We equip search and security teams who walk to their launch point and have no runway there. They need a small fixed-wing reconnaissance drone that takes off and lands vertically, and cruises on its wing.

1. Endurance is 1.25 hours, including take-off and landing.
2. Take-off mass is 3.8 kg and wingspan is 1,250 mm.
3. It is carried on foot. No packed piece may exceed 700 mm on its longest side, and one person must put the aircraft together in the field without tools.
4. It sends live day and thermal pictures from a stabilised view. The view must turn all the way round, and tilt from 30 degrees above the horizon to straight down. Crews must be able to change the camera unit by hand.
5. Control and video must work at 10 km in open country.
6. It must survive a vertical touchdown at 1 m/s on firm, level ground, and a 3 g pull-up in flight.
7. It works from −10 to 40 °C.
8. The main supply is 21.6 V nominal, as in the crews' other equipment. The battery is changed by hand.
9. The motors must not be able to start while someone is handling the aircraft. A person beside it must be able to cut all power by hand, without relying on software.
10. We expect to sell 300 a year. This is a middle-priced product: cost matters, but not ahead of endurance.

The maker is a small aircraft firm with a general workshop and an electronics bench. Its usual subcontractors cover composites, metal cutting and casting, plastics moulding, forming and printing, sheet work, and circuit boards.

## Design

**Getting off the ground without dead weight**

At 3.8 kg the aircraft weighs 37.3 N. The obvious layout adds four lift motors to an ordinary aeroplane. With propellers, controllers and booms I put those at about half a kilogram, all of it idle in cruise. Tilting motors avoid that, but each needs a pivot and a servo that carry full thrust. I choose a tailsitter: two fixed propellers on the wing, take-off nose-up, then a pitch over into cruise. Differential thrust and two elevons control all three axes in hover.

That works only if the elevons sit in moving air. Each propeller is 314 mm across, a disc of 0.077 m². At 18.6 N each, the slipstream reaches √(2 × 18.6 / (1.225 × 0.077)) = 20 m/s. The propellers stand 230 mm from the centreline, so they blow over the wing from 73 to 387 mm out. The elevon is about 90 mm deep from the root to just past the motor, and narrows to about 40 mm outboard. Its 0.035 m² needs about 245 Pa × 0.035 × 0.07 m × 0.4 = 0.24 N·m at full deflection. The servo gives 0.59 N·m on a 17 mm arm and drives a 20 mm horn, so the elevon gets 0.69 N·m.

Ideal hover power is 185 W a side. At about 50% overall efficiency that is 740 W in all, or 34 A. I estimate 0.45 N·m of shaft torque in hover. A 650 rpm/V motor gives 0.0147 N·m per ampere, so the 45 A limit allows 0.66 N·m, and thrust of nearly 1.5 times the weight. The shaft runs in the motor's own two ball bearings, with no gearing. The blades fold for carrying.

**Battery first, then the wing joint**

Six cells in series at 3.6 V give the 21.6 V. Two in parallel at 5 Ah make 216 Wh from twelve 21700 cells, which weigh 840 g. Each sees 17 A in hover and 45 A for seconds, against a 60 A rating.

The pack has to sit near the balance point, which is where a spar wants to pass. A straight tube through the fuselage would cut through the pack's terminal chamber. Instead a 6 mm plate of 7075 aluminium dips under the pack and rises on each side into a blade 16 mm high. The wings slide onto the blades, a 4 mm dowel 85 mm ahead stops each from twisting, and a thumb screw locks it. In a 3 g pull-up each half wing lifts 56 N, about 240 mm out from the crank in the plate. The narrowest section there is 11.5 × 6 mm, so the stress is 13,400 N·mm / 132 mm³, about 100 MPa. That is easy for 7075, which yields at about 500 MPa.

Outboard of the blade, the main spar is a nylon web 4 mm wide and about 25 mm high, with a 10 mm window. At 3 g the lift outboard of the blade makes about 8 N·m, so taken alone it sees 8,000 N·mm / 370 mm³ = 22 MPa, against roughly 45 MPa for the material. Its tenon at the nacelle, 4 × 16 mm, sees 4,800 N·mm / 171 mm³ = 28 MPa. The bonded skins help both. Past the nacelle the wing gets thin, so a bought carbon tube, 8 mm outside and 6 mm inside, carries the bending.

Power and signals cross each wing root in one blind-mate connector, rated 50 A per pole. The motor feeds are 12 AWG silicone wire and run along the belly, under the spar plate.

**Landing on the tail**

The aircraft comes down on a 12 mm foam pad. Stopping from 1 m/s in 7 mm takes 1.9 J / 0.007 m plus the weight, about 310 N on average. The fin tips are still about 9 mm off the ground at first contact. The load goes through the tail cap and the fin post into two ribs under the radio shelf, helped by two 4 mm carbon rods. The ribs alone would see 310 / (2 × 3 × 6) = 8.6 MPa. Struts then lead it to the wing pads. At rest the aircraft leans about 7 degrees onto a fin tip and a wing-tip rod. Wide legs would stand it upright, but they would drag for the whole flight.

**The camera and the heat behind it**

The gimbal hangs under the nose on three rubber dampers. Both axes use direct-drive motors, since gears would add backlash to the picture. The camera drum is about 0.11 kg. With its balance 1 mm out, 3 g asks for 0.003 N·m, and the tilt motor gives 0.02 N·m. A slip ring lets the pan turn endlessly. Tilt has hard stops at 43 degrees up and 93 down, so the leads cannot wind up. The drum is milled aluminium because it is the heat sink for the cameras sealed inside.

The yoke's cheeks hold the tilt axis 66 mm below the wing's chord plane. At 41 mm the yoke would hide the middle of the day picture from about 20 degrees up, whichever way it looks, and the belly would hide its level view aft. The day camera sits 8 mm above the axis, so its level line of sight runs 58 mm down, 16 mm under the belly. At 30 degrees up, 72 mm ahead of the pan axis, it is still 66 − 9 − 72 × 0.577 = 15 mm down, and the nose there reaches down 7 mm. Both sums take the chord plane as level. In cruise the wing flies nose-up, which helps the view ahead but not the one aft. At 5 degrees, the tilt of the motors, the day camera's level line aft has risen by 306 × 0.087 = 27 mm at the tail joint. It is then 31 mm down, and the belly there reaches down 41 mm, so the belly still hides it. The drop adds drag, which the endurance test must include. It also adds about 15 g of cheek, so 0.5 mm of steel trims the nose instead of 2 mm.

The whole nose comes off by pressing in two latches, and its electrical plug parts with it. A 30 mm fan in the nose blows over the image computer and then the radio in the tail. Their 16 W warm half the fan's rated 7 m³/h by about 14 K. The radio's antennas lie in the fins, away from the battery and the wing's carbon tubes.

**Building three hundred a year**

Laminated skins would be lighter and stiffer. But an aircraft has sixteen shells, which means 4,800 lay-ups a year by hand, too much labour at a middle price. I vacuum-form them in polycarbonate: 0.75 mm film for the wings, thicker sheet for the body. Film holds no shape by itself, so it is bonded over a close frame of nylon ribs and spars.

The nylon pieces come to 54 designs. At this volume that many moulding tools would never pay, so they are laser-sintered in PA12. Sintering allows tenons, cable windows and hinge lugs in one piece, but its holes are not exact, so hinge holes are drilled in a jig and pushrod eyes are reamed. Metal goes where loads concentrate: the spar plate, the motor mounts and their sleeves, and the propeller yokes. Motors, blades, servos, controllers, cameras and cells are bought.

Each wing frame is bonded first, then wired, and its skins close it. The motor mount slides into its sleeve, and the elevon hangs on one 1.5 mm carbon rod that draws out at the root. The root hinge locates the elevon, and the outer one floats 2 mm each way. Cooling nylon by 30 K over the 488 mm between them takes up 1.5 mm at most. The fuselage frame is bonded round the battery tray, with the image computer and the autopilot already on its front bulkhead. The power board and the tail follow, and the shells close it. For service, the wing bay covers, the controller covers and the fuselage shells unscrew, and with the shells off the tail does too.

**Against the brief**

- Vertical take-off: met on thrust, by calculation. The change to cruise is to be tested.
- Endurance, 1.25 h: to be tested. Two minutes of hover take 25 Wh, and I keep a tenth in reserve. That leaves about 140 W on average for everything in cruise, which is tight. The cruise drag has to be worked out, and the cells' loss at −10 °C counted in.
- Mass, 3.8 kg: missed. My tally with cables is about 3.9 kg. Laminated skins are where I would look for the difference. They cost labour, so I ask the buyer: pay for them, or accept 3.9 kg?
- Span, 1,250 mm: met, with each tip 625 mm out.
- Packed length: met. The fuselage is longest, at about 600 mm with its fins on, against 700 mm.
- Assembly without tools: met, with thumb screws, latches and magnets.
- Camera view: missed in part. The axes do it, with 40 degrees up, 90 down and endless pan. The drum hangs low enough to keep the middle of both pictures clear at 30 degrees up ahead. But at 30 degrees up ahead, the nose still covers the day picture from about 5 degrees above its middle. Straight aft the lower fin still hides a narrow strip down the middle. In cruise, nose-up, the belly also hides the middle of the day picture at the level, and above the horizon the body stays in the way: may the aircraft turn for those views?
- Camera change by hand: met, with the nose latches.
- 10 km link: to be tested.
- 1 m/s touchdown: to be tested, because the foam's peak force will exceed the average.
- 3 g: to be tested. The spar plate holds by calculation. The nylon spar does so only at room temperature: its strength at 40 °C, with the notch at the tenon's shoulder, has to be worked out. The bonded joints need a proof load.
- −10 to 40 °C: to be tested. The hinges have the room they need.
- 21.6 V and battery change by hand: met. The pack snaps in under a magnetic hatch.
- Cutting all power by hand: met. A stop button, 220 mm behind the propellers, opens the battery switch with no processor involved.
- No start during handling: not met yet, and still to be tested. Both throttle lines stay blocked until the autopilot has read the arming button, but that alone would rest on software. So both lines also pass a latch circuit without software, on the autopilot board. Only the arming button sets it, ten seconds after the press, which leaves time for stepping back, and any power cut resets it. It stays set after landing, so the stop button must be pressed in before anyone lifts the aircraft. Until then only software holds the motors, even as a hand reaches for the button. So the latch circuit must also reset itself at touchdown, without software, which isn't in the model yet.
- 300 a year: not shown. No process here needs a costly tool, but the hours of sintering, bonding and wiring have to be added up. Price: not costed.

Three weak spots stay open. The balance point is only about 4% of the mean chord ahead of the neutral point, and 3% under power, so each nose is trimmed with steel plates to suit its cameras. Flight tests must show that this margin is enough. The leaning stance will not like gusts, and the wind that tips it has to be worked out. Blown over with its propellers turning, it could cut someone, so while it is on the ground the autopilot must stop both motors at a lean of 20 degrees, against the 7 of its stance. That rule has still to be added, and the figure is to be tested. The body is vented for cooling, so I make no claim for rain.

The model that follows doesn't have laminated skins. Release waits for the buyer's answers on mass and the view aft, and for every change, sum and test named above.

design.py (build123d, millimetres) builds the pieces and their assembly, and ends with product, the parts list, where each made piece names the folder of its shop programs. Its other words: bodies: what moves as one, the first standing still; joins: how the copies of a body hold; joints: a tree, each at 0 in the pose drawn; stops: copies that meet at the end of a range; loops: pins that close a linkage; cables: drawn only; order: each copy with the way it comes from, and how far; show: about six seconds of the product at work; yearly: how many are made in a year; spec: the ratings, loads, sizes and flows of such a product; drives: what moves each axis; tools: tool points with their payload; balances: it walks, flies, swims or balances. Part 1 of 5:

FILE: design.py
import functools
import math
from bisect import bisect
from itertools import accumulate

from build123d import *


# Aircraft axes: x toward the nose, y toward the left wing tip, z up from the wing's chord plane.
CHORD_HEIGHT = 172
THRUST_TILT = 5  # motors and fins lean this far nose-down from the chord plane
# It is trimmed to balance at x = 88, 4% of the mean chord ahead of its neutral point (3% under power). Nose-up it stands on the landing pad, steadied by a fin's tip and a tip rod.

# Walls and fits
WING_SKIN = 0.5
SHELL, SHELL_LEAST = 1.0, 0.8  # the fuselage's halves are drawn at their least wall, and come off the tool about 1 thick
FIN_SKIN = 0.7
BOND, WING_BOND = 0.15, 0.2  # glue line under a skin
SEAM = 0.08  # half the glue line between two skins
BUTT = 0.2  # between a skin's trimmed end and its neighbour
FIT = 0.1  # glue line round a bought part
TENON_FIT, TENON_TIP = 0.2, 0.4  # glue line round a sintered tenon, and its lead-in
RUNNING_FIT = 0.03  # of a stock rod in a reamed hole
LEAD_IN = 0.5
PILOT = 1.7  # for 2.2 mm thread-forming screws
PILOT_CLEAR = 2.5
BOSS = 5.5
M2_COARSE = 2.6  # clearance hole, ISO 273 coarse
M3_CLEAR = 3.4
PCB = 1.6

# Wing stations: y, leading edge, trailing edge, half thickness at the crest and at the hinge line
WING = [(44, 150, -78, 14.5, 12), (257, 139, -98, 12.5, 10), (387, 114, -55, 10.5, 8), (552, 82, -74, 7.5, 5.5), (606, 29, -81, 6, 5), (621, 8, -83, 5.5, 4.8), (625, -14, -83, 2.5, 2.2)]
WING_ROOT = 50
WING_EDGE = 1  # half thickness of the trailing edge
ROOT_RIB = (WING_ROOT, 55)
ROOT_BLOCK_X, ROOT_BLOCK_Y = -3, 59
MAIN_SPAR_X = (46, 50)
SPAR_BOX_X = 38
REAR_SPAR_WIDTH = (14, 7)  # inner and outer panel
JOINT_RIB = (250, 264)
OUTER_SPAR_X, OUTER_SPAR_SWEEP, OUTER_SPAR_WIDTH = 58, 9, (15, 9)
SPAR_TUBE_D, SPAR_TUBE_SPAN = 8, (-22, 338)  # along the outer spar, from the joint rib
NOSE_RIB_Y, NOSE_RIB_WIDTH, GUSSET = (333, 474), 9, 20
CROSS_RIB_Y = 301
TIP_BAR = [(8, 614), (24, 611), (85, 550), (74, 550), (58, 560)]
EDGE_STRIP = 5
FLANGE = 1.6  # of spars and ribs
TIP_ROD_Y, TIP_ROD_D, TIP_ROD_WALL, TIP_ROD_X = 616, 6, 1, (-178, 0)
TIP_FAIRING_R = 5
TIP_ROOT = 610.5  # inner edge of the fixed tip, behind the hinge line

# Equipment bay in each inner wing
BAY_X, BAY_Y, BAY_WALL, BAY_CORNER = (60, 133), (65, 197), 3, 9
BAY_BOSSES = [(x, y) for x in (66.5, 126.5) for y in (71.5, 131, 190.5)]
BAY_BOSS_D, COVER_WALL = 9, 1.3
BAY_SEAT_Z = (-8, -5)  # the cover's rear bosses stay under the line of the servo's screws
BAY_FLANGE = 6

# Elevon
HINGE_X, HINGE_SWEEP = 15.5, 5
HINGE_Y = (76, 257, 564)
HORN_Y = 178
ELEVON_TRAVEL = 30
ELEVON_ROOT = [(30, 62), (0, 62), (-92, 90)]
ELEVON_TIP, ELEVON_TIP_HALF = 608.5, 2.5
ELEVON_RIB_WIDTH = 14
ELEVON_RIB_LENGTH = (80, 80, 33)
LUG_WIDTH, NOTCH_DEPTH = 5, 8
LUG_PLAY = (0.2, 1.2, 2)  # to each side: the root hinge locates the elevon, the other two float
HINGE_ROD_D, HINGE_ROD_L, HINGE_ROD_START, HINGE_SCREW_SEAT = 1.5, 509, -8, -13.3  # from the root hinge
HINGE_BORE, HINGE_BORE_END = 1.55, 11.6  # drilled in the jig; it ends beyond the outer hinge, with room for the elevon to shrink in the cold
NOSE_STRIP, TAIL_STRIP = (1.9, 6), (2, 7)  # behind the skins' seams: depth and height; limits from the trailing edge
SLEEVE_D, SLEEVE_L, FUNNEL = 6, 26, (1.3, 4)  # the funnel that finds the rod: width, depth
PEG_BEHIND = (None, 45, 15)
HORN_R, SERVO_ARM, LINK_THICK = 20, 17, 3
HORN_ARM = [(-7.5, -4), (-2, -4), (-1, -13), (2.4, -17.6), (-2.8, -22), (-7.5, -14)]  # swept back to clear the wing
SERVO_AHEAD, SERVO_Z = 88, -4.5
SERVO_CASE, SERVO_AXIS, SERVO_EAR_PITCH, SERVO_EAR_DOWN, SERVO_TOP = (23, 12, 27), 6, 28, 8, -3.3
PUSHROD_D, PUSHROD_BEND, PUSHROD_OUT, PUSHROD_LEG = 2, 2.5, 4, 9
PUSHROD_LENGTH = math.hypot(SERVO_AHEAD, SERVO_Z - SERVO_ARM + HORN_R)

# Nacelle and propeller; lengths along the shaft start at the motor's mounting face
NACELLE_Y, MOTOR_X, MOTOR_Z = 230, 151, 1.5
NACELLE = [(45, 5), (75, 13.5), (105, 20.5), (130, 24), (151, 25), (170, 25)]  # x, radius
CROSS_MEMBER_X = (112, 119)
MOUNT_FLANGE_D, MOUNT_FLANGE, MOUNT_CONE_D, MOUNT_SHOULDER = 43, 4, (30, 21), 22
MOUNT_LENGTH, MOUNT_BORE, MOUNT_SCREW_AT = 44, 8, (29, 38)
MOUNT_SLEEVE_BORE, MOUNT_SLEEVE_D, MOUNT_SLEEVE_L, SOCKET_D = 16, 20, 23, 24
MOUNT_SPIGOT_D = MOUNT_SLEEVE_BORE - RUNNING_FIT
M3_COUNTERSINK = 6.72  # ISO 10642
MOTOR_PCD, MOUNT_RELIEF_D = 25, 8  # four M3 on a 25 mm circle
WIRE_R, WIRE_PITCH, WIRE_NOTCH, WIRE_NOTCH_R = 18.6, 3.8, (13, 16), 2.2  # the notch: width, depth from the axis
MOTOR_D, MOTOR_SEAT, MOTOR_SHAFT_D, MOTOR_SHAFT_END = 43, 34, 6, 60
YOKE_HUB_D, YOKE_BORE, YOKE_Z, YOKE_WIDTH, YOKE_LENGTH, YOKE_CORNER = 14, 6.03, (41, 50), 15, 53, 2
PIVOT_R, PIVOT_Z, BLADE_ROOT, YOKE_SLOT_R, YOKE_SLOT_CORNER = 22, 45.5, 8, 14, 3.2
WASHER_D, WASHER_THICK, WASHER_GAP, WASHER_FREE = (4.1, 7.5), 0.12, 0.55, 1  # a wave washer of 20 N keeps each blade open while the aircraft stands nose-up
WASHER_COLLAR = 0.35  # on the blade's root: the washer goes into the fork on it
YOKE_SLOT, YOKE_LEAD_IN = BLADE_ROOT + WASHER_GAP, 0.6
PIVOT_HOLE = 3.1
PROPELLER_PITCH = 6 * 25.4
BLADE = [(8, 7.6, 6, 0), (17, 18, 4.5, 22)] + [(x, chord, thick, math.degrees(math.atan(PROPELLER_PITCH / (2 * math.pi * (PIVOT_R + x))))) for x, chord, thick in (
    (32, 24, 3.2), (55, 25, 2.6), (85, 22, 2), (115, 16, 1.5), (130, 10, 1.1), (135, 4, 0.8))]  # from the pivot: place, chord, thickness, pitch angle
BLADE_FOLD = [-70, 80]  # opened by hand and trued by the rotation; folded for transport
SPINNER = [(21.5, 36), (21.2, 46), (18.8, 57), (13.8, 68), (8, 77), (3.5, 81)]  # radius, place
SPINNER_WALL, SPINNER_PILOT = 1.3, 2
ESC_X, ESC_WIDTH, ESC_Z = (59, 101), 22, (-8, 0)
ESC_OPENING, ESC_CORNER = ((51, 124), (NACELLE_Y - 13, NACELLE_Y + 13)), 4  # under the nacelle
ESC_SCREW_AT = [(55.5, NACELLE_Y), (105.5, NACELLE_Y + 8.5)]
VENT_X, VENT_Y, VENT_WIDTH = (66, 94), (223, 230, 237), 4  # cooling air leaves under the controller

# Wing joint
BLADE_X, BLADE_HALF, BLADE_TIP = (40, 46), 8, 148
BRACKET_Z, BRACKET_LINK = (-26, -7.2), (36, 46)
BRACKET_SCREW_Y, BRACKET_SCREW_Z = (-30, -11, 11, 30), -17
LOCK_Y, LOCK_SEAT_Z = 100, -14
DOWEL_X, DOWEL_D, DOWEL_L = 128, 4, 16
PLUG_X, PLUG_SIZE = 92, (30, 10)
PLUG_POLE_X, PLUG_SIGNAL_X = (96.5, 101), 88  # plus and minus, and the signal contacts, in plug and socket alike
PLUG_NOSE, PLUG_FLOAT, PLUG_LEAD_IN = 4.5, 0.5, 0.8  # all blind-mate contacts float further than their guides play
PAD_X, PAD_HALF = (28, 136), 10

# Fuselage rows: x, sides, bottom, top, fullness, widest line
SEAM_Z, NOSE_SEAM_Z = 14, 2
FUSELAGE = [(x, -half, half, low, high, full, SEAM_Z) for x, half, low, high, full in [
    (-243, 17, 5, 32, 3), (-218, 25, -1, 40, 3.5), (-170, 34, -18, 48, 4), (-120, 41, -34, 56, 4.5), (-42, 47, -41, 62, 5), (60, 49, -42, 63, 5), (160, 48, -41, 60, 5), (208, 46, -38, 54, 4.5)]]
NOSE = [(x, -half, half, low, high, full, NOSE_SEAM_Z) for x, half, low, high, full in [
    (200, 46, -38, 55, 4.5), (235, 45, -28, 46, 3.6), (264, 43, -22, 37, 3.2), (295, 36, -18, 28, 2.8), (320, 25, -13, 19, 2.4), (336, 13, -7, 11, 2.2), (342, 5, -2, 6, 2)]]
SHELL_X = (-232, 200)
NOSE_JOINT, NOSE_BULKHEAD, NOSE_TIP = 206, 3, 332
TAIL_JOINT, BULKHEAD = -42, 3
RING_X, RING_WIDTH, RING_DEPTH = (-169, -104, -13, 173), 6, 5
SHELL_SCREW_Z = (21, 7)  # upper and lower shell
COWL_SCREW_X, COWL_SCREW_Z = (250, 298), 7
HATCH_X, HATCH_Z, HATCH_GAP = (-10, 170), 32, 0.4
RAIL_Y, RAIL_Z = 41, 22
MAGNETS, MAGNET_D, MAGNET_H = [(x, y) for x in (2, 156) for y in (-41.5, 41.5)], 6, 3
FLOOR_Z = (-7, -5)
WELL_Y = (36, 38)
KEEL, KEEL_Y, KEEL_DEPTH = [(TAIL_JOINT, -29), (34, -7)], (36, 40), 5  # x, z: struts that lead a landing from the tail's lower screws into the wing pads
TAIL_SCREWS = [(-27, 44), (0, 50), (27, 44), (-27, -31), (27, -31)]  # y, z
SHELF_Z = (28, 30)
SHELF_RIB_Y, SHELF_RIB = (26, 33), (3, 6)  # at its rear and front; width and depth
CAP_END = -238
PAD_SIZE, PAD_CORNER, PAD_NOTCH = (33, 26, 12), 9, (15, -4.5)  # landing pad; its notch: width, and floor from the sensor's axis
LIDAR_SIZE, LIDAR_WINDOW = (16, 10, 10.5), (19, 13, 1)
STOP_AT, STOP_D, STOP_BEZEL, STOP_L = (-26, 43, 41), 12, 14, 20  # stop button, on the left side behind the wing
STOP_PANEL, STOP_NUT = 2.5, (14, 2.5)  # its nut is bonded in a pocket: across flats, thickness
LONGERON, LONGERON_D, LONGERON_L = [(-42.6, 15, -35.5), (-169, 10, -11.5)], 4, 130
TAIL_BOX_X = -63
SPINE_X, SPINE_HALF, SPINE_WINDOW = (-201, -156.5), 6.6, [(-191, 14), (-161, 4), (-160, 26), (-191, 22)]
CAP_SCREW_Z, CAP_POST = (8.5, 28.5), 9
BUTTON_X, BUTTON_Z, BUTTON_PANEL = 184, 52, 2.5
LATCH_X, LATCH_Y, LATCH_Z, LATCH_ROOT, LATCH_BARB, LATCH_TRAVEL = (177, 223), (36, 38), (10, 30), 186, 1.3, 2.2
NOSE_DOWELS = [(-38, -10), (38, -10)]  # y, z; they enter 5.5 before the plug
TRIM_PLATE, TRIM_Z, TRIM_THICK, TRIM_PLATES = [(300, 26), (310, 23), (320, 17), (325, 11)], -7, 0.5, 1  # half the outline; each nose gets as many as its cameras need for the balance
TRIM_SCREWS, TRIM_REST = [(304, -12), (304, 12)], (320, 0)
NOSE_PLUG_Z, NOSE_PLUG_SIZE = -25, (24, 8)
FAN_Z, FAN_S, FAN_T, FAN_P, FAN_BORE = 26, 30, 10, 24, 27.6

# Fin stations from the root: height, leading edge, trailing edge, half thickness at the crest and at the hip
FIN = [(-6, 101, 0, 5.5, 4.8), (52, 97, 14, 5, 4.4), (131, 91, 18, 4.2, 3.7), (159, 58, 19, 3.6, 3.2), (170, 30, 18, 2.4, 2.2)]
FIN_EDGE = 1.3
FIN_CENTRE, FIN_ROOT, FIN_ROOT_SLOPE = (-242, 0, 22), (24, 0, 21.5), 14
TANG_X, TANG_DEPTH, TANG_HALF, TANG_PLAY = (24, 54), 22, 3.5, 0.15
TONGUE_X, TONGUE_Y, TONGUE_BARB, TONGUE_RAMP = (35, 43), (-21, -4), 0.8, (-19.4, -15.8)  # in the socket's wall, a detent with 45 degree ramps: holds the fin with 25 N, and lets go when it is pulled
FIN_TRUSS, FIN_TRUSS_WINDOW = [(22, 0), (58, 0), (34, 163), (28, 163)], [(25.4, 9), (53.4, 9), (33.5, 144), (30.4, 144)]
FIN_STRIP, FIN_TIES = 4, (32, 60, 85)  # behind the shells' seams; the ties to the front one, of which two carry the antenna
FIN_INSERT = [(48, 158), (67, 90), (97, 105), (94, 132), (58, 162)]
FIN_INSERT_WINDOW = [(57.5, 152), (73, 97), (91, 106), (88.5, 130)]
ANTENNA_AT, ANTENNA_SIZE = (73, 46), (19, 50, 0.4)
COAX_X = 91

# Battery: twelve upright 21700 cells at the front of the case, six pairs in series; fuse and switch lie in a chamber behind them
BATTERY_ENDS, BATTERY_HALF, BATTERY_TOP, CASE_WALL = (26.5, 145), 35.7, 54, 1.2
CELL_D, CELL_L, CELL_POLE, CELL_PITCH, COLUMNS, ROWS = 21.6, 70.2, (10, 1.1), 22.6, 4, 3
HOLDER_DEPTH, HOLDER_RIM, HOLDER_RIB, HOLDER_HOLE = 5, 0.9, 1.8, 8  # its ribs keep the case off strips and taps
STRIP_THICK, STRIP_MARGIN, STRIP_BEND, TERMINAL_WIDTH = 0.4, 8, 0.8, 13
TERMINAL_X, TERMINAL_Y, TERMINAL_Z, TERMINAL_BOSS, TERMINAL_HOLE = 43, 26.5, (2, 39), 10, 5.3
BAR_THICK, BAR_WIDTH, BAR_SEAT, POLE_Y = 0.8, 8, 4, 9  # from the terminals to the plug
BATTERY_PLUG_X, BATTERY_PLUG_HALF, BATTERY_PLUG_H, PLUG_EAR_Y, PLUG_EAR_Z = (15, 26.5), 14, 12, 17.5, (5.5, 7.5)
FUSE_BODY, FUSE_TAB, FUSE_PITCH = (16, 12, 8), (41, 12, 0.8), 30  # bolt-down fuse, ISO 8820-5 SF30
SWITCH_SIZE = (24, 30, 8)
GUARD_HEIGHT, GUARD_WALL, GUARD_CORNER, GUARD_DRAFT = 46, 1.1, 2.5, 3  # the clear cover over the pack's board

# Radio in the tail, beside its antennas
SPREADER_X, SPREADER_WIDTH, SPREADER_STEP, SPREADER_THICK = (-143, -69), 54, -109, (2, 4)
SPREADER_GAP, SPREADER_CORNER, SPREADER_CROWN, CROWN_CHAMFER, SPREADER_HOLE = 5, 4, (32, 46), 1, 2.9
MODULE_SIZE, MODULE_X = (45, 45, 4), -100

# Image computer, with its fins in the fan's jet
COMPUTER_SIZE, COMPUTER_X, COMPUTER_BASE, COMPUTER_FIN_PITCH = (45, 64, 37), 175.5, 17, 3.5
COMPUTER_HOLES = [(x, y) for x in (-15.5, 15.5) for y in (-14, 14)]

# Gimbal; heights are from the chord plane
GIMBAL_X, GIMBAL_D, TILT_Z = 264, 64, -66  # low enough for the day camera to look past yoke and nose at 30 degrees up, and past the belly along the chord plane
SPIDER_Z, SPIDER_BORE, DAMPER_R, DAMPER_ANGLES, DAMPER_Z, DAMPER_SIZE = (20, 24), 36, 43, (0, 135, 225), 2, 8
SPIDER_SCREW_R, SPIDER_SCREW_ANGLES = 28, (60, 180, 300)
SPIDER_ARM, SPIDER_RIB = (24, 11), 1.6  # width at the ring and at the damper; the rib along each edge
BASE_SEAM_ANGLE, BASE_SEAM, BASE_VENT_ANGLE, BASE_VENT_Z = 50, (0.6, 0.3), 61, 6  # the seam: width, depth
DRAIN_D, CHEEK_DRAIN = 2.5, (8, TILT_Z - 11)  # x, z
DRIP_ANGLE, DRIP_GROOVE = 47, (28, 2, 0.5)  # under the windows: length, width, depth
DECK_Z, YOKE_TOP, YOKE_BROW, YOKE_FLOOR = (8, 10), -8, -20, -11
PAN_MOTOR_D, PAN_SCREW_R, PAN_SPLIT, PAN_LEAD_R = 35, 10, 2, 27
DRUM_R, DRUM_HALF, DRUM_FACE, DRUM_WALL = 25, 21, 19.5, 1.5
DRUM_CORNER, DRUM_RIB, RIB_THREAD, RIB_PILOT = 5.5, 5, (2, 5.2), (1.6, 7)  # inside radius; the encoder's ribs, with diameter and depth of their M2 holes
DRUM_POCKET_R, DRUM_POCKET_WIDTH, DRUM_POCKETS = 18.5, 9, [(50, 68), (173, 14), (242, 68)]  # round the tilt motor: first angle and sweep
TILT_RANGE = (-43, 93)  # from stop to stop, 3 beyond the working range at each end
STOP_LUG_R, STOP_LUG_ANGLE, STOP_LUG, STOP_GROOVE = 15.5, 215, (3, 2.5), (3.8, 2)  # the drum's stop lug: diameter and height; its groove in the yoke: width and depth
CHEEK_Y, CHEEK_R = 22, 19
CHEEK_SCREWS, CHEEK_DOWELS, CHEEK_DOWEL = [(-11, -14), (11, -14)], [(-5.8, -12.5), (5.8, -12.5)], (2, 8)  # x, z; diameter and length
TILT_MOTOR_D, TILT_MOTOR_BORE, TILT_SCREW_R, TILT_MOTOR_Y, TILT_PILOT = 23, 4, 7, (12.5, 18), 1.5
TILT_PILOT_D, TILT_PILOT_LEAD = TILT_MOTOR_BORE - FIT, 0.4
TILT_RECESS_D, TILT_SCREW_HOLE, TILT_SCREW_BORE, TILT_SCREW_Y = TILT_MOTOR_D + 2, 2.3, 4.6, TILT_MOTOR_Y[0] - 2
ENCODER_SIZE, ENCODER_AT, ENCODER_HOLES = (30, 28, 3.6), (-2.5, -9, 0), [(-12, -10), (-12, 10)]
CAMERA_HALF, WINDOW_Z, WINDOW_D = 8.5, 8, 13
WINDOW_BORE, WINDOW_SEAT = WINDOW_D - 2, (WINDOW_D + FIT, 1)  # the seat: diameter, depth
AXLE_D, AXLE_BORE, AXLE_COLLAR_D, AXLE_SEAT, AXLE_COLLAR, BEARING_D, BEARING_W = 8, 4.5, 10, 3, 1, 16, 5  # bearing 688
BEARING_FLOAT, BEARING_RELIEF = 1.5, 0.9  # the motor alone locates the drum, and the bearing slides on its journal; run-out for the reamer
BEARING_SEAT, AXLE_JOURNAL = BEARING_D + 0.03, AXLE_D - 0.02  # reamed, for retaining compound; the axle slides out with its cheek


def corners(x, y):
    return [(a, b) for a in (-x, x) for b in (-y, y)]


def around(r, angles):
    return [(r * math.cos(math.radians(a)), r * math.sin(math.radians(a))) for a in angles]


def at(point, z_dir=(0, 0, 1), x_dir=None):
    return Location(Plane(point, x_dir, z_dir) if x_dir else Plane(point, z_dir=z_dir))


def twin(place):
    """The same place on the right side of the aircraft."""
    plane, flip = Plane(place), lambda v: (v.X, -v.Y, v.Z)
    return at(flip(plane.origin), flip(plane.z_dir), flip(plane.x_dir))


def both(*places):
    return [*places, *map(twin, places)]


UP, DOWN, AHEAD, AFT, LEFT, RIGHT = (0, 0, 1), (0, 0, -1), (1, 0, 0), (-1, 0, 0), (0, 1, 0), (0, -1, 0)

# Boards: place, length, width (0 if round), holes, hole diameter
BOARDS = {
    "Power board": (at((-1, 0, -14), DOWN, AHEAD), 66, 60, corners(28, 25), 2.4),
    "Autopilot board": (at((174, 0, -18), DOWN, AHEAD), 46, 56, corners(18, 23), 3.2),
    "Battery board": (at((11, 0, 31), AHEAD, LEFT), 66, 40, corners(30, 17), 2.4),
    "Carrier board": (at((-110, 0, 34), UP, AHEAD), 88, 58, [(x, y) for x in (-28, 36) for y in (-23, 23)], 2.7),
    "Tail board": (at((-226, 0, 18.5), AHEAD, LEFT), 33, 14, [(-13, 0), (13, 0)], 2.4),
    "Payload board": (at((213, 0, -5), AHEAD, LEFT), 66, 26, [(-18, 8), (18, 8)], 2.4),
    "Gimbal board": (at((GIMBAL_X, 0, 14), UP, AHEAD), 47, 0, around(19.5, (0, 120, 240)), 2.4),
    "Wing board": (at((92, 81, -4.5), UP, AHEAD), 40, 20, [(-16.5, 0), (16.5, 0)], 2.4),
    "Navigation board": (at((96, 124, 4), DOWN, AHEAD), 48, 50, corners(20, 21), 2.4),
}

# Sockets on the boards: x, y, and the direction in which the lead leaves, or None if it leaves upright
PORTS = {
    "Power board": {"left plus": (11, -21, None), "left minus": (19, -17, None), "right plus": (11, 21, None), "right minus": (19, 17, None),
                    "autopilot": (9, 1, None), "payload": (8, -11, None), "computer": (-28, 12, None), "radio": (-28, -1, None), "stop": (-28, -13, None)},
    "Autopilot board": {"power": (-15, -11, None), "button": (-15, 0, None), "tail": (-15, 11, None), "left": (-6, -27, 270), "right": (-6, 27, 90), "computer": (8, 27, 90), "payload": (14, 7, None)},
    "Battery board": {"left taps": (21, 0, None), "right taps": (-21, 0, None), "plug": (-5, -13, None), "switch": (9, -13, None)},
    "Carrier board": {"power": (43, 12, 0), "computer": (43, 0, 0)},
    "Tail board": {"autopilot": (-6.8, 0, None)},
    "Payload board": {"plug": (0, -7, None), "gimbal": (7, 5, None), "fan": (-27, 7, None), "hose": (-17, -5, None)},
    "Gimbal board": {"payload": (-20, 7.3, 160), "pan": (0, 21, 90), "slip ring": (1, -20.5, 270)},
    "Wing board": {"plug": (0, -9, 270), "servo": (-12, 9, 90), "navigation": (-0.5, 9, 90), "controller": (11.6, 9, 90)},
    "Navigation board": {"wing": (-4, 10, None), "antenna": (8, -20, 270)},
}
PORT_HEIGHT = 4.2
HOSE_PORT, HOSE_PORT_D = (0.7, 3.1, 7), 3.1  # on the airspeed sensor, from its middle; the pitot has the same nipple

MOTOR = at((MOTOR_X, NACELLE_Y, MOTOR_Z), (math.cos(math.radians(THRUST_TILT)), 0, -math.sin(math.radians(THRUST_TILT))), (math.sin(math.radians(THRUST_TILT)), 0, math.cos(math.radians(THRUST_TILT))))
MOTORS = [MOTOR, twin(MOTOR) * Rot(0, 0, 180)]
OUTER_SPAR = Pos(OUTER_SPAR_X, JOINT_RIB[1]) * Rot(0, 0, OUTER_SPAR_SWEEP)
FINS = [Pos(FIN_CENTRE) * Rot(0, THRUST_TILT, 0) * Rot(roll, 0, 0) * Pos(FIN_ROOT) * Rot(0, -FIN_ROOT_SLOPE, 0) * Rot(90, 0, 0) for roll in (0, 180)]
GIMBAL = Pos(GIMBAL_X, 0, 0)
DRUM = GIMBAL * Pos(0, 0, TILT_Z)
OVER = Rot(180, 0, 0)  # turns a piece that is the same above and below the chord plane onto the other wing


def hinge_x(y):
    return HINGE_X - y * math.tan(math.radians(HINGE_SWEEP))


def hinge(y):
    """A place on the elevon's axis: y runs along the axis, x ahead."""
    return Pos(hinge_x(y), y) * Rot(0, 0, HINGE_SWEEP)


def station(y, rows=WING):
    a, b = next(((a, b) for a, b in zip(rows, rows[1:]) if y <= b[0]), rows[-2:])
    return tuple(u + (v - u) * (y - a[0]) / (b[0] - a[0]) for u, v in zip(a, b))


def hip(y):
    return station(y)[4]


def board_holes(name, height=0):
    return [BOARDS[name][0] * Pos(x, y, height) for x, y in BOARDS[name][3]]


LINKAGE = hinge(HORN_Y)
SERVO = LINKAGE * at((SERVO_AHEAD, SERVO_TOP, SERVO_Z), LEFT, AHEAD)
SERVO_EARS = [Pos(SERVO_AXIS - SERVO_CASE[0] / 2 + side * SERVO_EAR_PITCH / 2, 0, -SERVO_EAR_DOWN) for side in (-1, 1)]
SHROUD = [(hinge_x(y) + hip(y) / 2 + 1, y) for y in (WING_ROOT - 10, TIP_ROOT)]  # rear edge of the fixed skins


# ---------------------------------------------------------------- features


def block(x, y, z, r=0, mode=Mode.ADD, place=Location()):
    """A box between three pairs of limits; r rounds its upright edges."""
    (x0, x1), (y0, y1), (z0, z1) = sorted(x), sorted(y), sorted(z)
    plane = Plane(place * Pos((x0 + x1) / 2, (y0 + y1) / 2, z0))
    with BuildSketch(plane) as outline:
        RectangleRounded(x1 - x0, y1 - y0, r) if r else Rectangle(x1 - x0, y1 - y0)
    return extrude(outline.sketch, amount=z1 - z0, dir=plane.z_dir, mode=mode)


def prism(points, span, plane=Plane.XY, r=0, mode=Mode.ADD):
    """A polygon on a plane, drawn along the plane's normal between two limits."""
    with BuildSketch(plane.offset(span[0])) as outline:
        Polygon(*points, align=None)
        if r:
            fillet(outline.vertices(), r)
    return extrude(outline.sketch, amount=span[1] - span[0], dir=plane.z_dir, mode=mode)


def posts(places, d, span, mode=Mode.ADD):
    """A cylinder along the z axis of each place, between two limits."""
    with Locations(*[p * Pos(0, 0, sum(span) / 2) for p in places]):
        Cylinder(d / 2, abs(span[1] - span[0]), mode=mode)


def holes(places, d, span):
    posts(places, d, span, Mode.SUBTRACT)


def lead_ins(places, d, width=LEAD_IN, depth=LEAD_IN):
    """Widens the mouth of a hole that runs along the z axis of each place."""
    with Locations(*[p * Pos(0, 0, depth / 2) for p in places]):
        Cone(d / 2 + width, d / 2, depth, mode=Mode.SUBTRACT)


def tenons(*joints):
    """Each joint is a place that looks into the other piece, the tenon's two sizes, and its depth."""
    for place, (width, height), depth in joints:
        block(span(width / 2), span(height / 2), (-1, depth - TENON_TIP), place=place)
        with BuildSketch(Plane(place).offset(depth - TENON_TIP)) as tip:
            Rectangle(width, height)
        extrude(tip.sketch, amount=TENON_TIP, dir=Plane(place).z_dir, taper=45)


def mortises(*joints):
    for place, (width, height), depth in joints:
        block(span(width / 2 + TENON_FIT), span(height / 2 + TENON_FIT), (-1, depth + TENON_FIT), mode=Mode.SUBTRACT, place=place)


def turned(points, mode=Mode.ADD):
    """A profile of (radius, z) points, revolved about z."""
    with BuildSketch(Plane.XZ) as profile:
        Polygon(*points, align=None)
    return revolve(profile.sketch, axis=Axis.Z, mode=mode)


def span(half):
    return (-half, half)


def spots(points, z=0):
    return [Pos(x, y, z) for x, y in points]


HERE = [Location()]
SIDE = at((0, 0, 0), RIGHT, AHEAD)  # sketches in side view are (x, z), drawn along -y
ACROSS = at((0, 0, 0), AHEAD, LEFT)  # sketches in front view are (y, z), drawn along x
ALL = span(700)
CUT, CLIP = Mode.SUBTRACT, Mode.INTERSECT


# ---------------------------------------------------------------- outer shapes


def section(x, y0, y1, z0, z1, n, mid, slope, side):
    """The outline across X at x: y0 to y1 wide at height mid, z0 to z1 high. n: 2 an ellipse, 3 full, 6 nearly square; (above, below) if they differ. Both halves lean in from mid by slope, the draft."""
    y, half, edges = (y0 + y1) / 2, (y1 - y0) / 2, []
    for high, power in zip((z1 - mid, z0 - mid), n if isinstance(n, tuple) else (n, n)):
        if abs(high) < 1e-6:
            edges.append(Edge.make_line((x, y1, mid), (x, y0, mid)))
            continue
        lean = min(slope * abs(high), 0.6 * half)
        turns = [k * math.pi / 400 for k in range(401)]
        rise = [abs(math.sin(t)) ** (2 / power) if 0 < k < 400 else 0 for k, t in enumerate(turns)]
        fine = [Vector(x, y + (half - lean * r) * math.copysign(abs(math.cos(t)) ** (2 / power), math.cos(t)), mid + high * r) for t, r in zip(turns, rise)]
        run = [0, *accumulate((b - a).length for a, b in zip(fine, fine[1:]))]
        spots = [(bisect(run, s := run[-1] * k / 12) - 1, s) for k in range(1, 12)]
        points = [fine[0], *(fine[i] + (fine[i + 1] - fine[i]) * ((s - run[i]) / (run[i + 1] - run[i])) for i, s in spots), fine[-1]]
        ways = [Vector(0, -lean, way * high).normalized() * (run[-1] / 12) for way in (1, -1)]
        edges.append(Edge.make_spline(points, ways, parameters=list(range(13)), scale=False))
    return Wire([edges[side < 0], Edge.make_line((x, y0, mid), (x, y1, mid))] if side else edges)


def rounded(s, depth, how):
    """Rows that close the end s over depth: a "dome", a barrel about "y" or "z" (which narrows at its tip, for draft), or "flat" with an edge of that radius."""
    x, y0, y1, z0, z1, n, mid = s
    y, out = (y0 + y1) / 2, []
    for f in (0.12, 0.2, 0.3, 0.4, 0.5, 0.6, 0.7, 0.8, 0.87, 0.93, 0.97, 0.99, 1):
        fy, fz = {"dome": (f, f), "y": (1, f), "z": (f, 1 - (1 - f) ** 4 * 1.3), "flat": (1, 1)}[how]
        edge = abs(depth) * (1 - f) * (how == "flat")
        out.append((x + depth * (1 - math.sqrt(1 - f * f)), y + (y0 - y) * fy + edge, y + (y1 - y) * fy - edge, mid + (z0 - mid) * fz + edge, mid + (z1 - mid) * fz - edge, n, mid))
    return out


def even(rows):
    """Rows at even steps, on curves that pass through the given ones and never overshoot them: a loft through uneven sections bulges."""
    flat = [(*r[:5], *(r[5] if isinstance(r[5], tuple) else (r[5], r[5])), r[6]) for r in rows]
    steps = [math.hypot(b[0] - a[0], max(abs(v - u) for u, v in zip(a[1:5], b[1:5]))) for a, b in zip(flat, flat[1:])]
    rates = [[(v - u) / h for u, v in zip(a, b)] for a, b, h in zip(flat, flat[1:], steps)]
    slopes = [rates[0], *([2 * p * q / (p + q) if p * q > 0 else 0 for p, q in zip(a, b)] for a, b in zip(rates, rates[1:])), rates[-1]]
    out, count = [], min(max(round(sum(steps) / 15), 20), 40)
    for i in range(count):
        s, k = i * sum(steps) / (count - 1), 0
        while k < len(steps) - 1 and s > steps[k]:
            s, k = s - steps[k], k + 1
        t, h = s / steps[k], steps[k]
        r = [(1 + 2 * t) * (1 - t) ** 2 * a + t * (1 - t) ** 2 * h * p + t * t * (3 - 2 * t) * b + t * t * (t - 1) * h * q for a, b, p, q in zip(flat[k], flat[k + 1], slopes[k], slopes[k + 1])]
        out.append((*r[:5], (r[5], r[6]), r[7]))
    return out


def laid(rows, wall, start, end, past):
    rows = [(*r[:5], r[5] if len(r) > 5 else 2.5, r[6] if len(r) > 6 else (r[3] + r[4]) / 2) for r in rows]
    if wall:
        slope = lambda k, i: (rows[min(k + 1, len(rows) - 1)][i] - rows[max(k - 1, 0)][i]) / (rows[min(k + 1, len(rows) - 1)][0] - rows[max(k - 1, 0)][0])
        rows = [(r[0], *(r[i] + wall * math.hypot(1, slope(k, i)) * (1 if i % 2 else -1) for i in range(1, 5)), *r[5:]) for k, r in enumerate(rows)]
    for way, how in ((1, start), (-1, end)):
        first, rest = (rows[0], rows[1:]) if way > 0 else (rows[-1], rows[-2::-1])
        first = (first[0] + way * (wall if how else -past * bool(wall)), *first[1:])
        rows = ((rounded(first, way * max(how[0] - wall, 1), how[1]) if how else [first]) + rest)[::way]
    return even(rows)


def body(rows, wall=0.0, start=None, end=None, side=0, past=1.0, draft=1.5, at=Plane.XY):
    """A smooth solid along X through rows (x, y0, y1, z0, z1, n, mid); n and mid may be left off; mid = z0 (a flat bottom) is for solid bodies with square or dome ends only.
    start, end: (depth, "dome", "y", "z" or "flat") closes that end inside the first or last x, round or with an edge radius, and the next row lies further in than depth; None cuts it square and leaves it open.
    With wall: the room inside, which runs past an open end. side: 1 or -1 gives only what lies above or below mid; a room then reaches 1 past it, so that a half shell is the one less the other. at: where X, Y and Z lie."""
    rows = [(*r[:6], r[6] - side * bool(wall)) for r in laid(rows, wall, start, end, past)]
    near = [(rows[max(k - 1, 0)], rows[min(k + 1, len(rows) - 1)]) for k in range(len(rows))]
    steep = [min(math.hypot(1, max(abs(b[1] - a[1]), abs(b[2] - a[2])) / (b[0] - a[0])), 4) for a, b in near]
    return Solid.make_loft([at * section(*r, math.tan(math.radians(draft)) * s, side) for r, s in zip(rows, steep)])


@functools.cache
def fuselage_body(inset=0.0):
    return body(FUSELAGE, inset, start=(7, "flat") if inset < 3 else None)


@functools.cache
def nose_body(inset=0.0):
    return body(NOSE[:-1], inset) if inset else body(NOSE)


def foil(y, nose, tail, crest, half, hip_x, edge):
    """A symmetric wing section: curved from the nose to the hip, straight from there to a blunt tail."""
    run = nose - hip_x
    top = [(hip_x + run * along, z) for along, z in ((0, half), (0.25, half + (crest - half) * 0.7), (0.5, crest), (0.72, crest * 0.92), (0.9, crest * 0.64), (0.98, crest * 0.3))]
    points = [Vector(x, y, z) for x, z in top + [(nose, 0)] + [(x, -z) for x, z in top[::-1]]]
    curve = Edge.make_spline(points, parameters=[0, 2.5, 5, 7.2, 9.1, 10.3, 11, 11.7, 12.9, 14.8, 17, 19.5, 22])
    return Wire([curve, *Wire.make_polygon([points[-1], (tail, y, -edge), (tail, y, edge), points[0]], close=False).edges()])


def subdivided(rows, step):
    return [tuple(u + (v - u) * k / n for u, v in zip(a, b)) for a, b in zip(rows, rows[1:]) for n in [math.ceil((b[0] - a[0]) / step)] for k in range(n)] + [rows[-1]]


def corner_drop(slope):
    """How far an inner corner lies under the outer one, in walls, where a sloping wall meets an upright end."""
    return math.hypot(1, slope) - slope


def lifting_body(rows, hip_x, edge, inset, skin=0):
    """A wing or fin through its stations, less an inset. What lies under the skin keeps further from a swept edge."""
    sweeps = [math.hypot(1, (b[1] - a[1]) / (b[0] - a[0])) for a, b in zip(rows, rows[1:])]
    leans = [min(max(sweeps[max(k - 1, 0):k + 1]), 3) if inset > skin else 1 for k in range(len(rows))]
    ends = [-inset, *[0] * (len(rows) - 2), -inset]
    drops = [*[inset] * (len(rows) - 1), inset * corner_drop((rows[-2][3] - rows[-1][3]) / (rows[-1][0] - rows[-2][0]))]
    rows = [(y + end, nose - inset * lean, tail + inset, crest - drop, half - drop, hip_x(y, nose, tail)) for (y, nose, tail, crest, half), lean, end, drop in zip(rows, leans, ends, drops)]
    return Solid.make_loft([foil(*row, max(edge - inset, 0.1)) for row in subdivided(rows, 75)], ruled=True)


@functools.cache
def wing_body(inset=0.0):
    return lifting_body(WING if inset < 1 else WING[:-1], lambda y, nose, tail: min(hinge_x(y), nose - 20), WING_EDGE, inset)


@functools.cache
def fin_body(inset=0.0):
    return lifting_body(FIN, lambda y, nose, tail: 0.6 * tail + 0.4 * nose, FIN_EDGE, inset, FIN_SKIN)


@functools.cache
def elevon_body(inset=0.0):
    """Round about the hinge line in front, a wedge behind."""
    rows = [(y, station(y)[2], hip(y)) for y in (WING_ROOT, *(row[0] for row in WING[1:5]))] + [(ELEVON_TIP - inset, station(ELEVON_TIP)[2], ELEVON_TIP_HALF + inset * (1 - corner_drop(1)))]
    wires = []
    for y, tail, half in subdivided(rows, 75):
        x, r, edge = hinge_x(y), half - inset, WING_EDGE - inset * corner_drop((half - WING_EDGE) / (hinge_x(y) - tail))
        wedge = Wire.make_polygon([(x, y, -r), (tail + inset, y, -edge), (tail + inset, y, edge), (x, y, r)], close=False)
        wires.append(Wire([Edge.make_three_point_arc((x, y, r), (x + r, y, 0), (x, y, -r)), *wedge.edges()]))
    return Solid.make_loft(wires, ruled=True)


@functools.cache
def faired_wing(inset=0.0):
    """The wing with its nacelle and the fairing round its tip rod."""
    with BuildPart() as wing:
        add(wing_body(inset))
        with BuildSketch(Plane.XY.shift_origin((0, NACELLE_Y, 0))):
            with BuildLine():
                curve = Spline([(x, r - inset) for x, r in NACELLE])
                Polyline(curve @ 1, (NACELLE[-1][0], 0), (NACELLE[0][0], 0), curve @ 0)
            make_face()
        revolve(axis=Axis((0, NACELLE_Y, 0), AHEAD))
        with Locations(at((-62, TIP_ROD_Y, 0), AHEAD, LEFT)):
            Cone(TIP_FAIRING_R - 0.6 - inset, TIP_FAIRING_R - 1 - inset, 60)
    return wing.part


# ---------------------------------------------------------------- wing and elevon skins

BAY_OPENING = ((BAY_X[0] + BAY_WALL, BAY_X[1] - BAY_WALL), (BAY_Y[0] + BAY_WALL, BAY_Y[1] - BAY_WALL))
LOCK_AT = (sum(BLADE_X) / 2, LOCK_Y)
LOCK_HOLE = 10
NOTCHES = [(y, LUG_WIDTH + 2 * play + 1.6) for y, play in zip((*HINGE_Y, HORN_Y), (*LUG_PLAY, LUG_PLAY[0]))]  # in the elevon's nose: place, width
SKIN_TAIL = WING[-1][2] + 2
TRIM_R = 2.2  # left by the router


def vents(x, ys):
    with BuildSketch() as slots:
        with Locations(*[(sum(x) / 2, y) for y in ys]):
            SlotOverall(x[1] - x[0], VENT_WIDTH)
    extrude(slots.sketch, amount=-60, mode=CUT)


@functools.cache
def wing_skin(side):
    """The left wing's skin above (1) or below (-1) the chord plane."""
    with BuildPart() as skin:
        add(faired_wing())
        add(faired_wing(WING_SKIN), mode=CUT)
        block((SKIN_TAIL, MOTOR_X), (WING_ROOT + BUTT, ALL[1]), (side * SEAM, side * 40), mode=CLIP)
        prism([*SHROUD, (-120, TIP_ROOT), (-120, SHROUD[0][1])], span(40), r=TRIM_R, mode=CUT)
        if side < 0:
            block(*BAY_OPENING, span(40), BAY_CORNER - BAY_WALL, CUT)
            holes(spots([LOCK_AT]), LOCK_HOLE, span(40))
            block(*ESC_OPENING, span(40), ESC_CORNER, CUT)
    return skin.part


def make_left_upper_skin():
    return wing_skin(1)


def make_left_lower_skin():
    return wing_skin(-1)


def make_right_upper_skin():
    return mirror(wing_skin(1), Plane.XZ)


def make_right_lower_skin():
    return mirror(wing_skin(-1), Plane.XZ)


@functools.cache
def make_elevon_skin_a():
    """Above the left elevon and, turned over, below the right one."""
    with BuildPart() as skin:
        add(elevon_body())
        add(elevon_body(WING_SKIN), mode=CUT)
        prism([*ELEVON_ROOT, (-120, ELEVON_ROOT[-1][1]), (-120, ALL[1]), (ELEVON_ROOT[0][0], ALL[1])], (SEAM, 20), mode=CLIP)
        for y, width in NOTCHES:
            block((-NOTCH_DEPTH, 20), span(width / 2), span(20), TRIM_R, CUT, hinge(y))
    return skin.part


def make_elevon_skin_b():
    return mirror(make_elevon_skin_a(), Plane.XY)


# ---------------------------------------------------------------- wing structure

WING_ROOM = WING_SKIN + WING_BOND
DEEP = span(16)
JOINT_RIB_WINDOWS = [((21, 42), 7), ((74, 92), 7), ((96, 110), 6)]
MOUNT_SCREWS = [at((-MOUNT_SLEEVE_D / 2, 0, -z), AFT) for z in MOUNT_SCREW_AT]  # from below, on the motor's axes
ESC_SCREWS = [at((x, y, ESC_Z[0]), DOWN) for x, y in ESC_SCREW_AT]
BAY_SEATS = [at((x, y, BAY_SEAT_Z[x > sum(BAY_X) / 2]), DOWN) for x, y in BAY_BOSSES]
COVER_FLOOR = 1.5  # under a screw's head


def lug_r(y):
    return min(hip(y) - 2, 5)


def rear_spar(ys, width, ahead=0):
    """Plan of the rear spar, which keeps 1 mm from the elevon's nose."""
    edge = [(hinge_x(y) + hip(y) + 1 + ahead, y) for y in ys]
    return edge + [(x + width, y) for x, y in edge[::-1]]


def leading_edge(ys):
    return [(station(y)[1] - EDGE_STRIP, y) for y in ys] + [(station(y)[1] + 2, y) for y in ys[::-1]]


def hinge_lugs(ys):
    for y in ys:
        axis = [hinge(y) * Rot(-90, 0, 0)]
        block((0, hip(y) + 2 + FLANGE), span(LUG_WIDTH / 2), span(lug_r(y)), place=hinge(y))
        posts(axis, 2 * lug_r(y), span(LUG_WIDTH / 2))
        holes(axis, HINGE_BORE, span(LUG_WIDTH))
        lead_ins([axis[0] * Pos(0, 0, -LUG_WIDTH / 2)], HINGE_BORE)


def rib_window(x, y, half, mode=CUT):
    """A lightening hole through a rib, between two places along the chord."""
    block(x, span(half), y, min(half - 0.2, 3), mode, at((0, 0, 0), LEFT, AHEAD))


def rear_spar_x(y, ahead):
    return hinge_x(y) + hip(y) + 1 + ahead


def outer_spar_x(y):
    return OUTER_SPAR_X - (y - JOINT_RIB[1]) * math.tan(math.radians(OUTER_SPAR_SWEEP))


def spanwise(x, y, way=LEFT):
    return at((x, y, 0), way, AHEAD)


def chordwise(x, y, way):
    return at((x, y, 0), way, LEFT)


TIP_RIB = (TIP_ROD_Y - 4.5, TIP_ROD_Y + 4.5)
KINKS = [row[0] for row in WING[2:4]]
OUTER_SPAR_LENGTH = (TIP_ROD_Y - JOINT_RIB[1]) / math.cos(math.radians(OUTER_SPAR_SWEEP))
OUTER_SPAR_PLAN = [(-OUTER_SPAR_WIDTH[0] / 2, -3), (OUTER_SPAR_WIDTH[0] / 2, -3), (OUTER_SPAR_WIDTH[1] / 2, OUTER_SPAR_LENGTH), (-OUTER_SPAR_WIDTH[1] / 2, OUTER_SPAR_LENGTH)]
OUTER_SPAR_WINDOWS = [(4, 33), (43, 64), (76, 106), (110, 140), (144, 174), (178, 206), (219, 248), (252, 281), (285, 314)]  # along the spar
OUTER_REAR_PLAN = rear_spar((JOINT_RIB[1], *KINKS, TIP_RIB[0]), REAR_SPAR_WIDTH[1])
LEADING_EDGE_PLAN = leading_edge((JOINT_RIB[1], *KINKS))
INNER_REAR_SPAR, OUTER_REAR_SPAR = hinge(ROOT_BLOCK_Y), hinge(JOINT_RIB[1])

# Tenons of the wing's frame
ROOT_RIB_END = (chordwise(MAIN_SPAR_X[1], ROOT_RIB[0] + 3, AFT), (3, 12), 2.5)
MAIN_SPAR_END = (spanwise(sum(MAIN_SPAR_X) / 2, JOINT_RIB[0]), (MAIN_SPAR_X[1] - MAIN_SPAR_X[0], 16), 12)
REAR_SPAR_ENDS = [(spanwise(rear_spar_x(y, REAR_SPAR_WIDTH[0] / 2), y, way), (7, 10), 5) for y, way in ((ROOT_BLOCK_Y, RIGHT), (JOINT_RIB[0], LEFT))]
CROSS_MEMBER_END = (spanwise(sum(CROSS_MEMBER_X) / 2 + 0.5, BAY_Y[1], RIGHT), (3, 6), 2)
OUTER_REAR_END = (Pos(rear_spar_x(JOINT_RIB[1], REAR_SPAR_WIDTH[1] / 2), JOINT_RIB[1]) * Rot(0, 0, OUTER_SPAR_SWEEP) * spanwise(0, 0, RIGHT), (3.5, 8), 3)
CROSS_RIB_ENDS = [(chordwise(rear_spar_x(CROSS_RIB_Y, REAR_SPAR_WIDTH[1]), CROSS_RIB_Y, AFT), (4, 8), 3), (chordwise(outer_spar_x(CROSS_RIB_Y) - 7, CROSS_RIB_Y, AHEAD), (4, 12), 5.5)]
NOSE_RIB_ENDS = [(chordwise(outer_spar_x(y) + half, y, AFT), (4, 11), half - 1.5) for y, half in zip(NOSE_RIB_Y, (7, 6))]  # they fork round the carbon tube
EDGE_TENONS = [(chordwise(station(y)[1] - EDGE_STRIP, y, AFT), (3, 2.5), 4) for y in NOSE_RIB_Y]
EDGE_ENDS = [(Pos(station(JOINT_RIB[1])[1] - 9, JOINT_RIB[1]) * Rot(0, 0, OUTER_SPAR_SWEEP) * spanwise(0, 0, RIGHT), (3, 3), 4), (spanwise(TIP_BAR[3][0] + 2.2, TIP_BAR[3][1]), (2, 2), 2.5)]
TUBE_WAY = [OUTER_SPAR * Rot(-90, 0, 0)]
TIP_BAR_ENDS = [(spanwise(x, TIP_RIB[0], RIGHT), (3, 4), 5) for x in (outer_spar_x(TIP_RIB[0]), rear_spar_x(TIP_RIB[0], REAR_SPAR_WIDTH[1] / 2))]


def channel(plan, plane=Plane.XY):
    """The room between a spar's flanges."""
    with BuildPart() as room:
        for points in plan:
            prism(points, DEEP, plane)
        add(wing_body(WING_ROOM + FLANGE), mode=CLIP)
    return room.part


def along(place, piece):
    """The piece with its axes along a swept member."""
    with BuildPart() as member:
        add(place.inverse() * piece)
    return member.part


@functools.cache
def make_left_main_spar():
    """Takes the spar bracket's blade in its root."""
    pocket = (BLADE_X[0] - 0.2, BLADE_X[1] + 0.2)
    with BuildPart() as spar:
        block((ROOT_BLOCK_X, MAIN_SPAR_X[1]), (WING_ROOT, ROOT_BLOCK_Y), DEEP)
        block(MAIN_SPAR_X, (WING_ROOT, JOINT_RIB[0]), DEEP)
        block((SPAR_BOX_X, MAIN_SPAR_X[1]), (WING_ROOT, BLADE_TIP + 4), DEEP)
        add(wing_body(WING_ROOM), mode=CLIP)
        posts(spots([LOCK_AT]), LOCK_HOLE - 1, (LOCK_SEAT_Z, -BLADE_HALF))
        tenons(MAIN_SPAR_END)
        mortises(ROOT_RIB_END, REAR_SPAR_ENDS[0])
        rib_window((ROOT_BLOCK_X + 4, 21), (WING_ROOT - 1, ROOT_BLOCK_Y + 1), 7)
        block((BLADE_TIP + 14, JOINT_RIB[0] - 20), span(5), (MAIN_SPAR_X[0] - 1, MAIN_SPAR_X[1] + 1), 4, CUT, ACROSS)
        block(pocket, (WING_ROOT, BLADE_TIP + 6), span(BLADE_HALF + 0.2), mode=CUT)
        prism([(WING_ROOT - 1, -BLADE_HALF - 2), (WING_ROOT + 2, -BLADE_HALF), (WING_ROOT + 2, BLADE_HALF), (WING_ROOT - 1, BLADE_HALF + 2)], pocket, Plane.YZ, mode=CUT)
        holes(spots([LOCK_AT]), M3_CLEAR, (LOCK_SEAT_Z, 0))
    return spar.part


def make_right_main_spar():
    return mirror(make_left_main_spar(), Plane.XZ)


def make_inner_rear_spar():
    room = channel([rear_spar((ROOT_BLOCK_Y + 2, JOINT_RIB[0] - 2), REAR_SPAR_WIDTH[0], -FLANGE)])
    with BuildPart() as spar:
        prism(rear_spar((ROOT_BLOCK_Y, JOINT_RIB[0]), REAR_SPAR_WIDTH[0]), DEEP)
        add(wing_body(WING_ROOM), mode=CLIP)
        add(room, mode=CUT)
        block((hip(HINGE_Y[0]) + 2, hip(HINGE_Y[0]) + REAR_SPAR_WIDTH[0]), span(LUG_WIDTH / 2), span(lug_r(HINGE_Y[0])), place=hinge(HINGE_Y[0]))
        hinge_lugs(HINGE_Y[:1])
        tenons(*REAR_SPAR_ENDS)
    return along(INNER_REAR_SPAR, spar.part)

@functools.cache
def bay_frame():
    """The left wing's root rib, the rim of its equipment bay, and the inner leading edge, on which both skins are bonded."""
    with BuildPart() as flange:
        block((BAY_X[0] - BAY_FLANGE, MOTOR_X), (BAY_Y[0] - BAY_FLANGE, BAY_Y[1] + BAY_FLANGE), (DEEP[0], 0), BAY_CORNER)
        add(wing_body(WING_ROOM + 1.2), mode=CUT)
    with BuildPart() as frame:
        block((MAIN_SPAR_X[1], MOTOR_X), ROOT_RIB, DEEP)
        block((DOWEL_X - 6, DOWEL_X + 6), (WING_ROOT, BAY_Y[0] + 1), span(5))
        block((BAY_X[0] + BAY_CORNER, BAY_X[0] + BAY_CORNER + 3), (WING_ROOT, BAY_Y[0] + 1), span(6))
        block(BAY_X, BAY_Y, DEEP, BAY_CORNER)
        for x, y in BAY_BOSSES[:3]:
            block((MAIN_SPAR_X[1], x), (y - 2.5, y + 2.5), span(6))
        add(flange.part)
        prism(leading_edge((WING_ROOT, BAY_Y[1] + BAY_FLANGE)), DEEP)
        block(*BAY_OPENING, DEEP, BAY_CORNER - BAY_WALL, CUT)
        posts(BAY_SEATS, BAY_BOSS_D, (-2 * DEEP[1], 0))
        add(wing_body(WING_ROOM), mode=CLIP)
        tenons(ROOT_RIB_END)
        mortises(CROSS_MEMBER_END)
        holes(spots(BAY_BOSSES), 3, DEEP)  # M2 heat-set inserts
        holes([spanwise(DOWEL_X, WING_ROOT)], DOWEL_D + 0.3, (0, 20))
        lead_ins([spanwise(DOWEL_X, WING_ROOT)], DOWEL_D + 0.3)
        block((PLUG_X - PLUG_SIZE[0] / 2 - FIT, PLUG_X + PLUG_SIZE[0] / 2 + FIT), (WING_ROOT, ROOT_RIB[1] + 1), span(PLUG_SIZE[1] / 2 + FIT), mode=CUT)
        rib_window((PLUG_X - 14, PLUG_X + 24), (BAY_Y[0] - 1, BAY_Y[0] + BAY_WALL + 0.5), 5)
        rib_window((101, 112), (BAY_Y[1] - BAY_WALL - 1, BAY_Y[1] + 1), 6)
    return frame.part


def make_left_bay_frame():
    with BuildPart() as frame:
        add(bay_frame())
        for seat in board_holes("Navigation board"):
            x, y, z = seat.position
            block((x, BAY_X[1] - 1 if x > sum(BAY_X) / 2 else BAY_X[0] + 1), (y - 2, y + 2), (z, z + 2))
        posts(board_holes("Navigation board"), BOSS, (-5.5, 0))
        holes(board_holes("Navigation board"), PILOT, (-6, 0))
    return frame.part


def make_right_bay_frame():
    return mirror(bay_frame(), Plane.XZ)


@functools.cache
def make_left_nacelle_beam():
    """The rib that joins both panels, with the motor's socket and the frame round the speed controller's cover."""
    sleeve_end = -MOUNT_SHOULDER - MOUNT_SLEEVE_L
    (rear, _), (inner, outer) = ESC_OPENING
    with BuildPart() as beam:
        prism([(rear_spar_x(y, 0), y) for y in JOINT_RIB] + [(MOTOR_X, y) for y in JOINT_RIB[::-1]], DEEP)
        block((MAIN_SPAR_X[1] + FIT, OUTER_SPAR_X + 10), (JOINT_RIB[0] - 8, JOINT_RIB[1]), span(6))
        block(CROSS_MEMBER_X, (BAY_Y[1], JOINT_RIB[0] + 1), DEEP)
        block(CROSS_MEMBER_X, (BAY_Y[1], BAY_Y[1] + BAY_FLANGE + 0.2), (DEEP[0], -7.5), mode=CUT)
        block((CROSS_MEMBER_X[0] - 2, CROSS_MEMBER_X[1] + 2), (NACELLE_Y, JOINT_RIB[0] + 1), DEEP)
        block((rear + 1, CROSS_MEMBER_X[1]), (inner - 3, outer + 3), (DEEP[0], ESC_Z[0] - 0.5))
        block((rear + 1, ESC_X[0] - 0.3), (inner - 3, JOINT_RIB[0] + 1), (DEEP[0], ESC_Z[0] + 6.5))
        block((ESC_X[1] + 1, CROSS_MEMBER_X[1]), (ESC_SCREW_AT[1][1] - 3.5, JOINT_RIB[0] + 1), (ESC_Z[0], ESC_Z[0] + 6))
        block(*ESC_OPENING, (DEEP[0], ESC_Z[0]), ESC_CORNER, CUT)
        add(wing_body(WING_ROOM), mode=CLIP)
        hinge_lugs(HINGE_Y[1:2])
        posts([MOTOR], SOCKET_D, (sleeve_end - 1.2, -MOUNT_SHOULDER - 1))
        tenons(CROSS_MEMBER_END)
        mortises(MAIN_SPAR_END, REAR_SPAR_ENDS[1], OUTER_REAR_END, EDGE_ENDS[0])
        for x, half in JOINT_RIB_WINDOWS:
            rib_window(x, (JOINT_RIB[0] - 0.5, JOINT_RIB[1] + 1), half)
        holes(TUBE_WAY, SPAR_TUBE_D + 2 * FIT, (SPAR_TUBE_SPAN[0], 5))
        holes(TUBE_WAY, 5, (SPAR_TUBE_SPAN[0] - 4, 0))
        block((CROSS_MEMBER_X[0] - 1, CROSS_MEMBER_X[1] + 1), (NACELLE_Y - 22, NACELLE_Y - 14), (-5, 7.5), mode=CUT)  # for the phase leads
        holes([MOTOR], MOUNT_SLEEVE_D + 2 * TENON_FIT, (sleeve_end, 0))
        holes([MOTOR], MOUNT_SLEEVE_BORE, (sleeve_end - 3, 0))
        lead_ins([MOTOR * at((0, 0, -MOUNT_SHOULDER - 1), DOWN)], MOUNT_SLEEVE_D + 2 * TENON_FIT)
        holes([MOTOR * p for p in MOUNT_SCREWS], M3_COUNTERSINK + 0.6, (-2, 15))
        holes(ESC_SCREWS, PILOT, (-7, 0))
    return beam.part


def make_right_nacelle_beam():
    return mirror(make_left_nacelle_beam(), Plane.XZ)


@functools.cache
def make_left_controller_cover():
    """Carries the speed controller on two ribs, and uncovers the motor mount's screws."""
    (x0, x1), (y0, y1) = ESC_OPENING
    low = -NACELLE[-1][1] - 2
    with BuildPart() as cover:
        block((x0 - 1, x1 + 1), (y0 - 1, y1 + 1), (low, ESC_Z[0]))
        add(faired_wing(COVER_WALL), mode=CUT)
        posts(ESC_SCREWS, 8, (0, ESC_Z[0] - low))
        for x in ((ESC_X[0], ESC_X[0] + 3), (ESC_X[1] - 3, ESC_X[1])):
            block(x, [NACELLE_Y + y for y in span(ESC_WIDTH / 2)], (low, ESC_Z[0]))
        block((x0 + 0.3, x1 - 0.3), (y0 + 0.3, y1 - 0.3), (low, 0), ESC_CORNER - 0.3, CLIP)
        add(faired_wing(), mode=CLIP)
        vents(VENT_X, VENT_Y)
        holes(ESC_SCREWS, PILOT_CLEAR, (0, COVER_FLOOR))
        holes(ESC_SCREWS, 4.8, (COVER_FLOOR, ESC_Z[0] - low))
    return cover.part


def make_right_controller_cover():
    return mirror(make_left_controller_cover(), Plane.XZ)


def make_outer_spar():
    """Two flanges and the saddles between them, in which the carbon tube is bonded."""
    room = channel([[(-10, a), (10, a), (10, b), (-10, b)] for a, b in OUTER_SPAR_WINDOWS], Plane(OUTER_SPAR))
    with BuildPart() as spar:
        prism(OUTER_SPAR_PLAN, DEEP, Plane(OUTER_SPAR))
        block(ALL, (JOINT_RIB[1], TIP_RIB[0]), DEEP, mode=CLIP)
        add(wing_body(WING_ROOM), mode=CLIP)
        add(room, mode=CUT)
        holes(TUBE_WAY, SPAR_TUBE_D + 2 * FIT, (-5, SPAR_TUBE_SPAN[1] + 1))
        mortises(CROSS_RIB_ENDS[1], *NOSE_RIB_ENDS, TIP_BAR_ENDS[0])
    return along(OUTER_SPAR, spar.part)
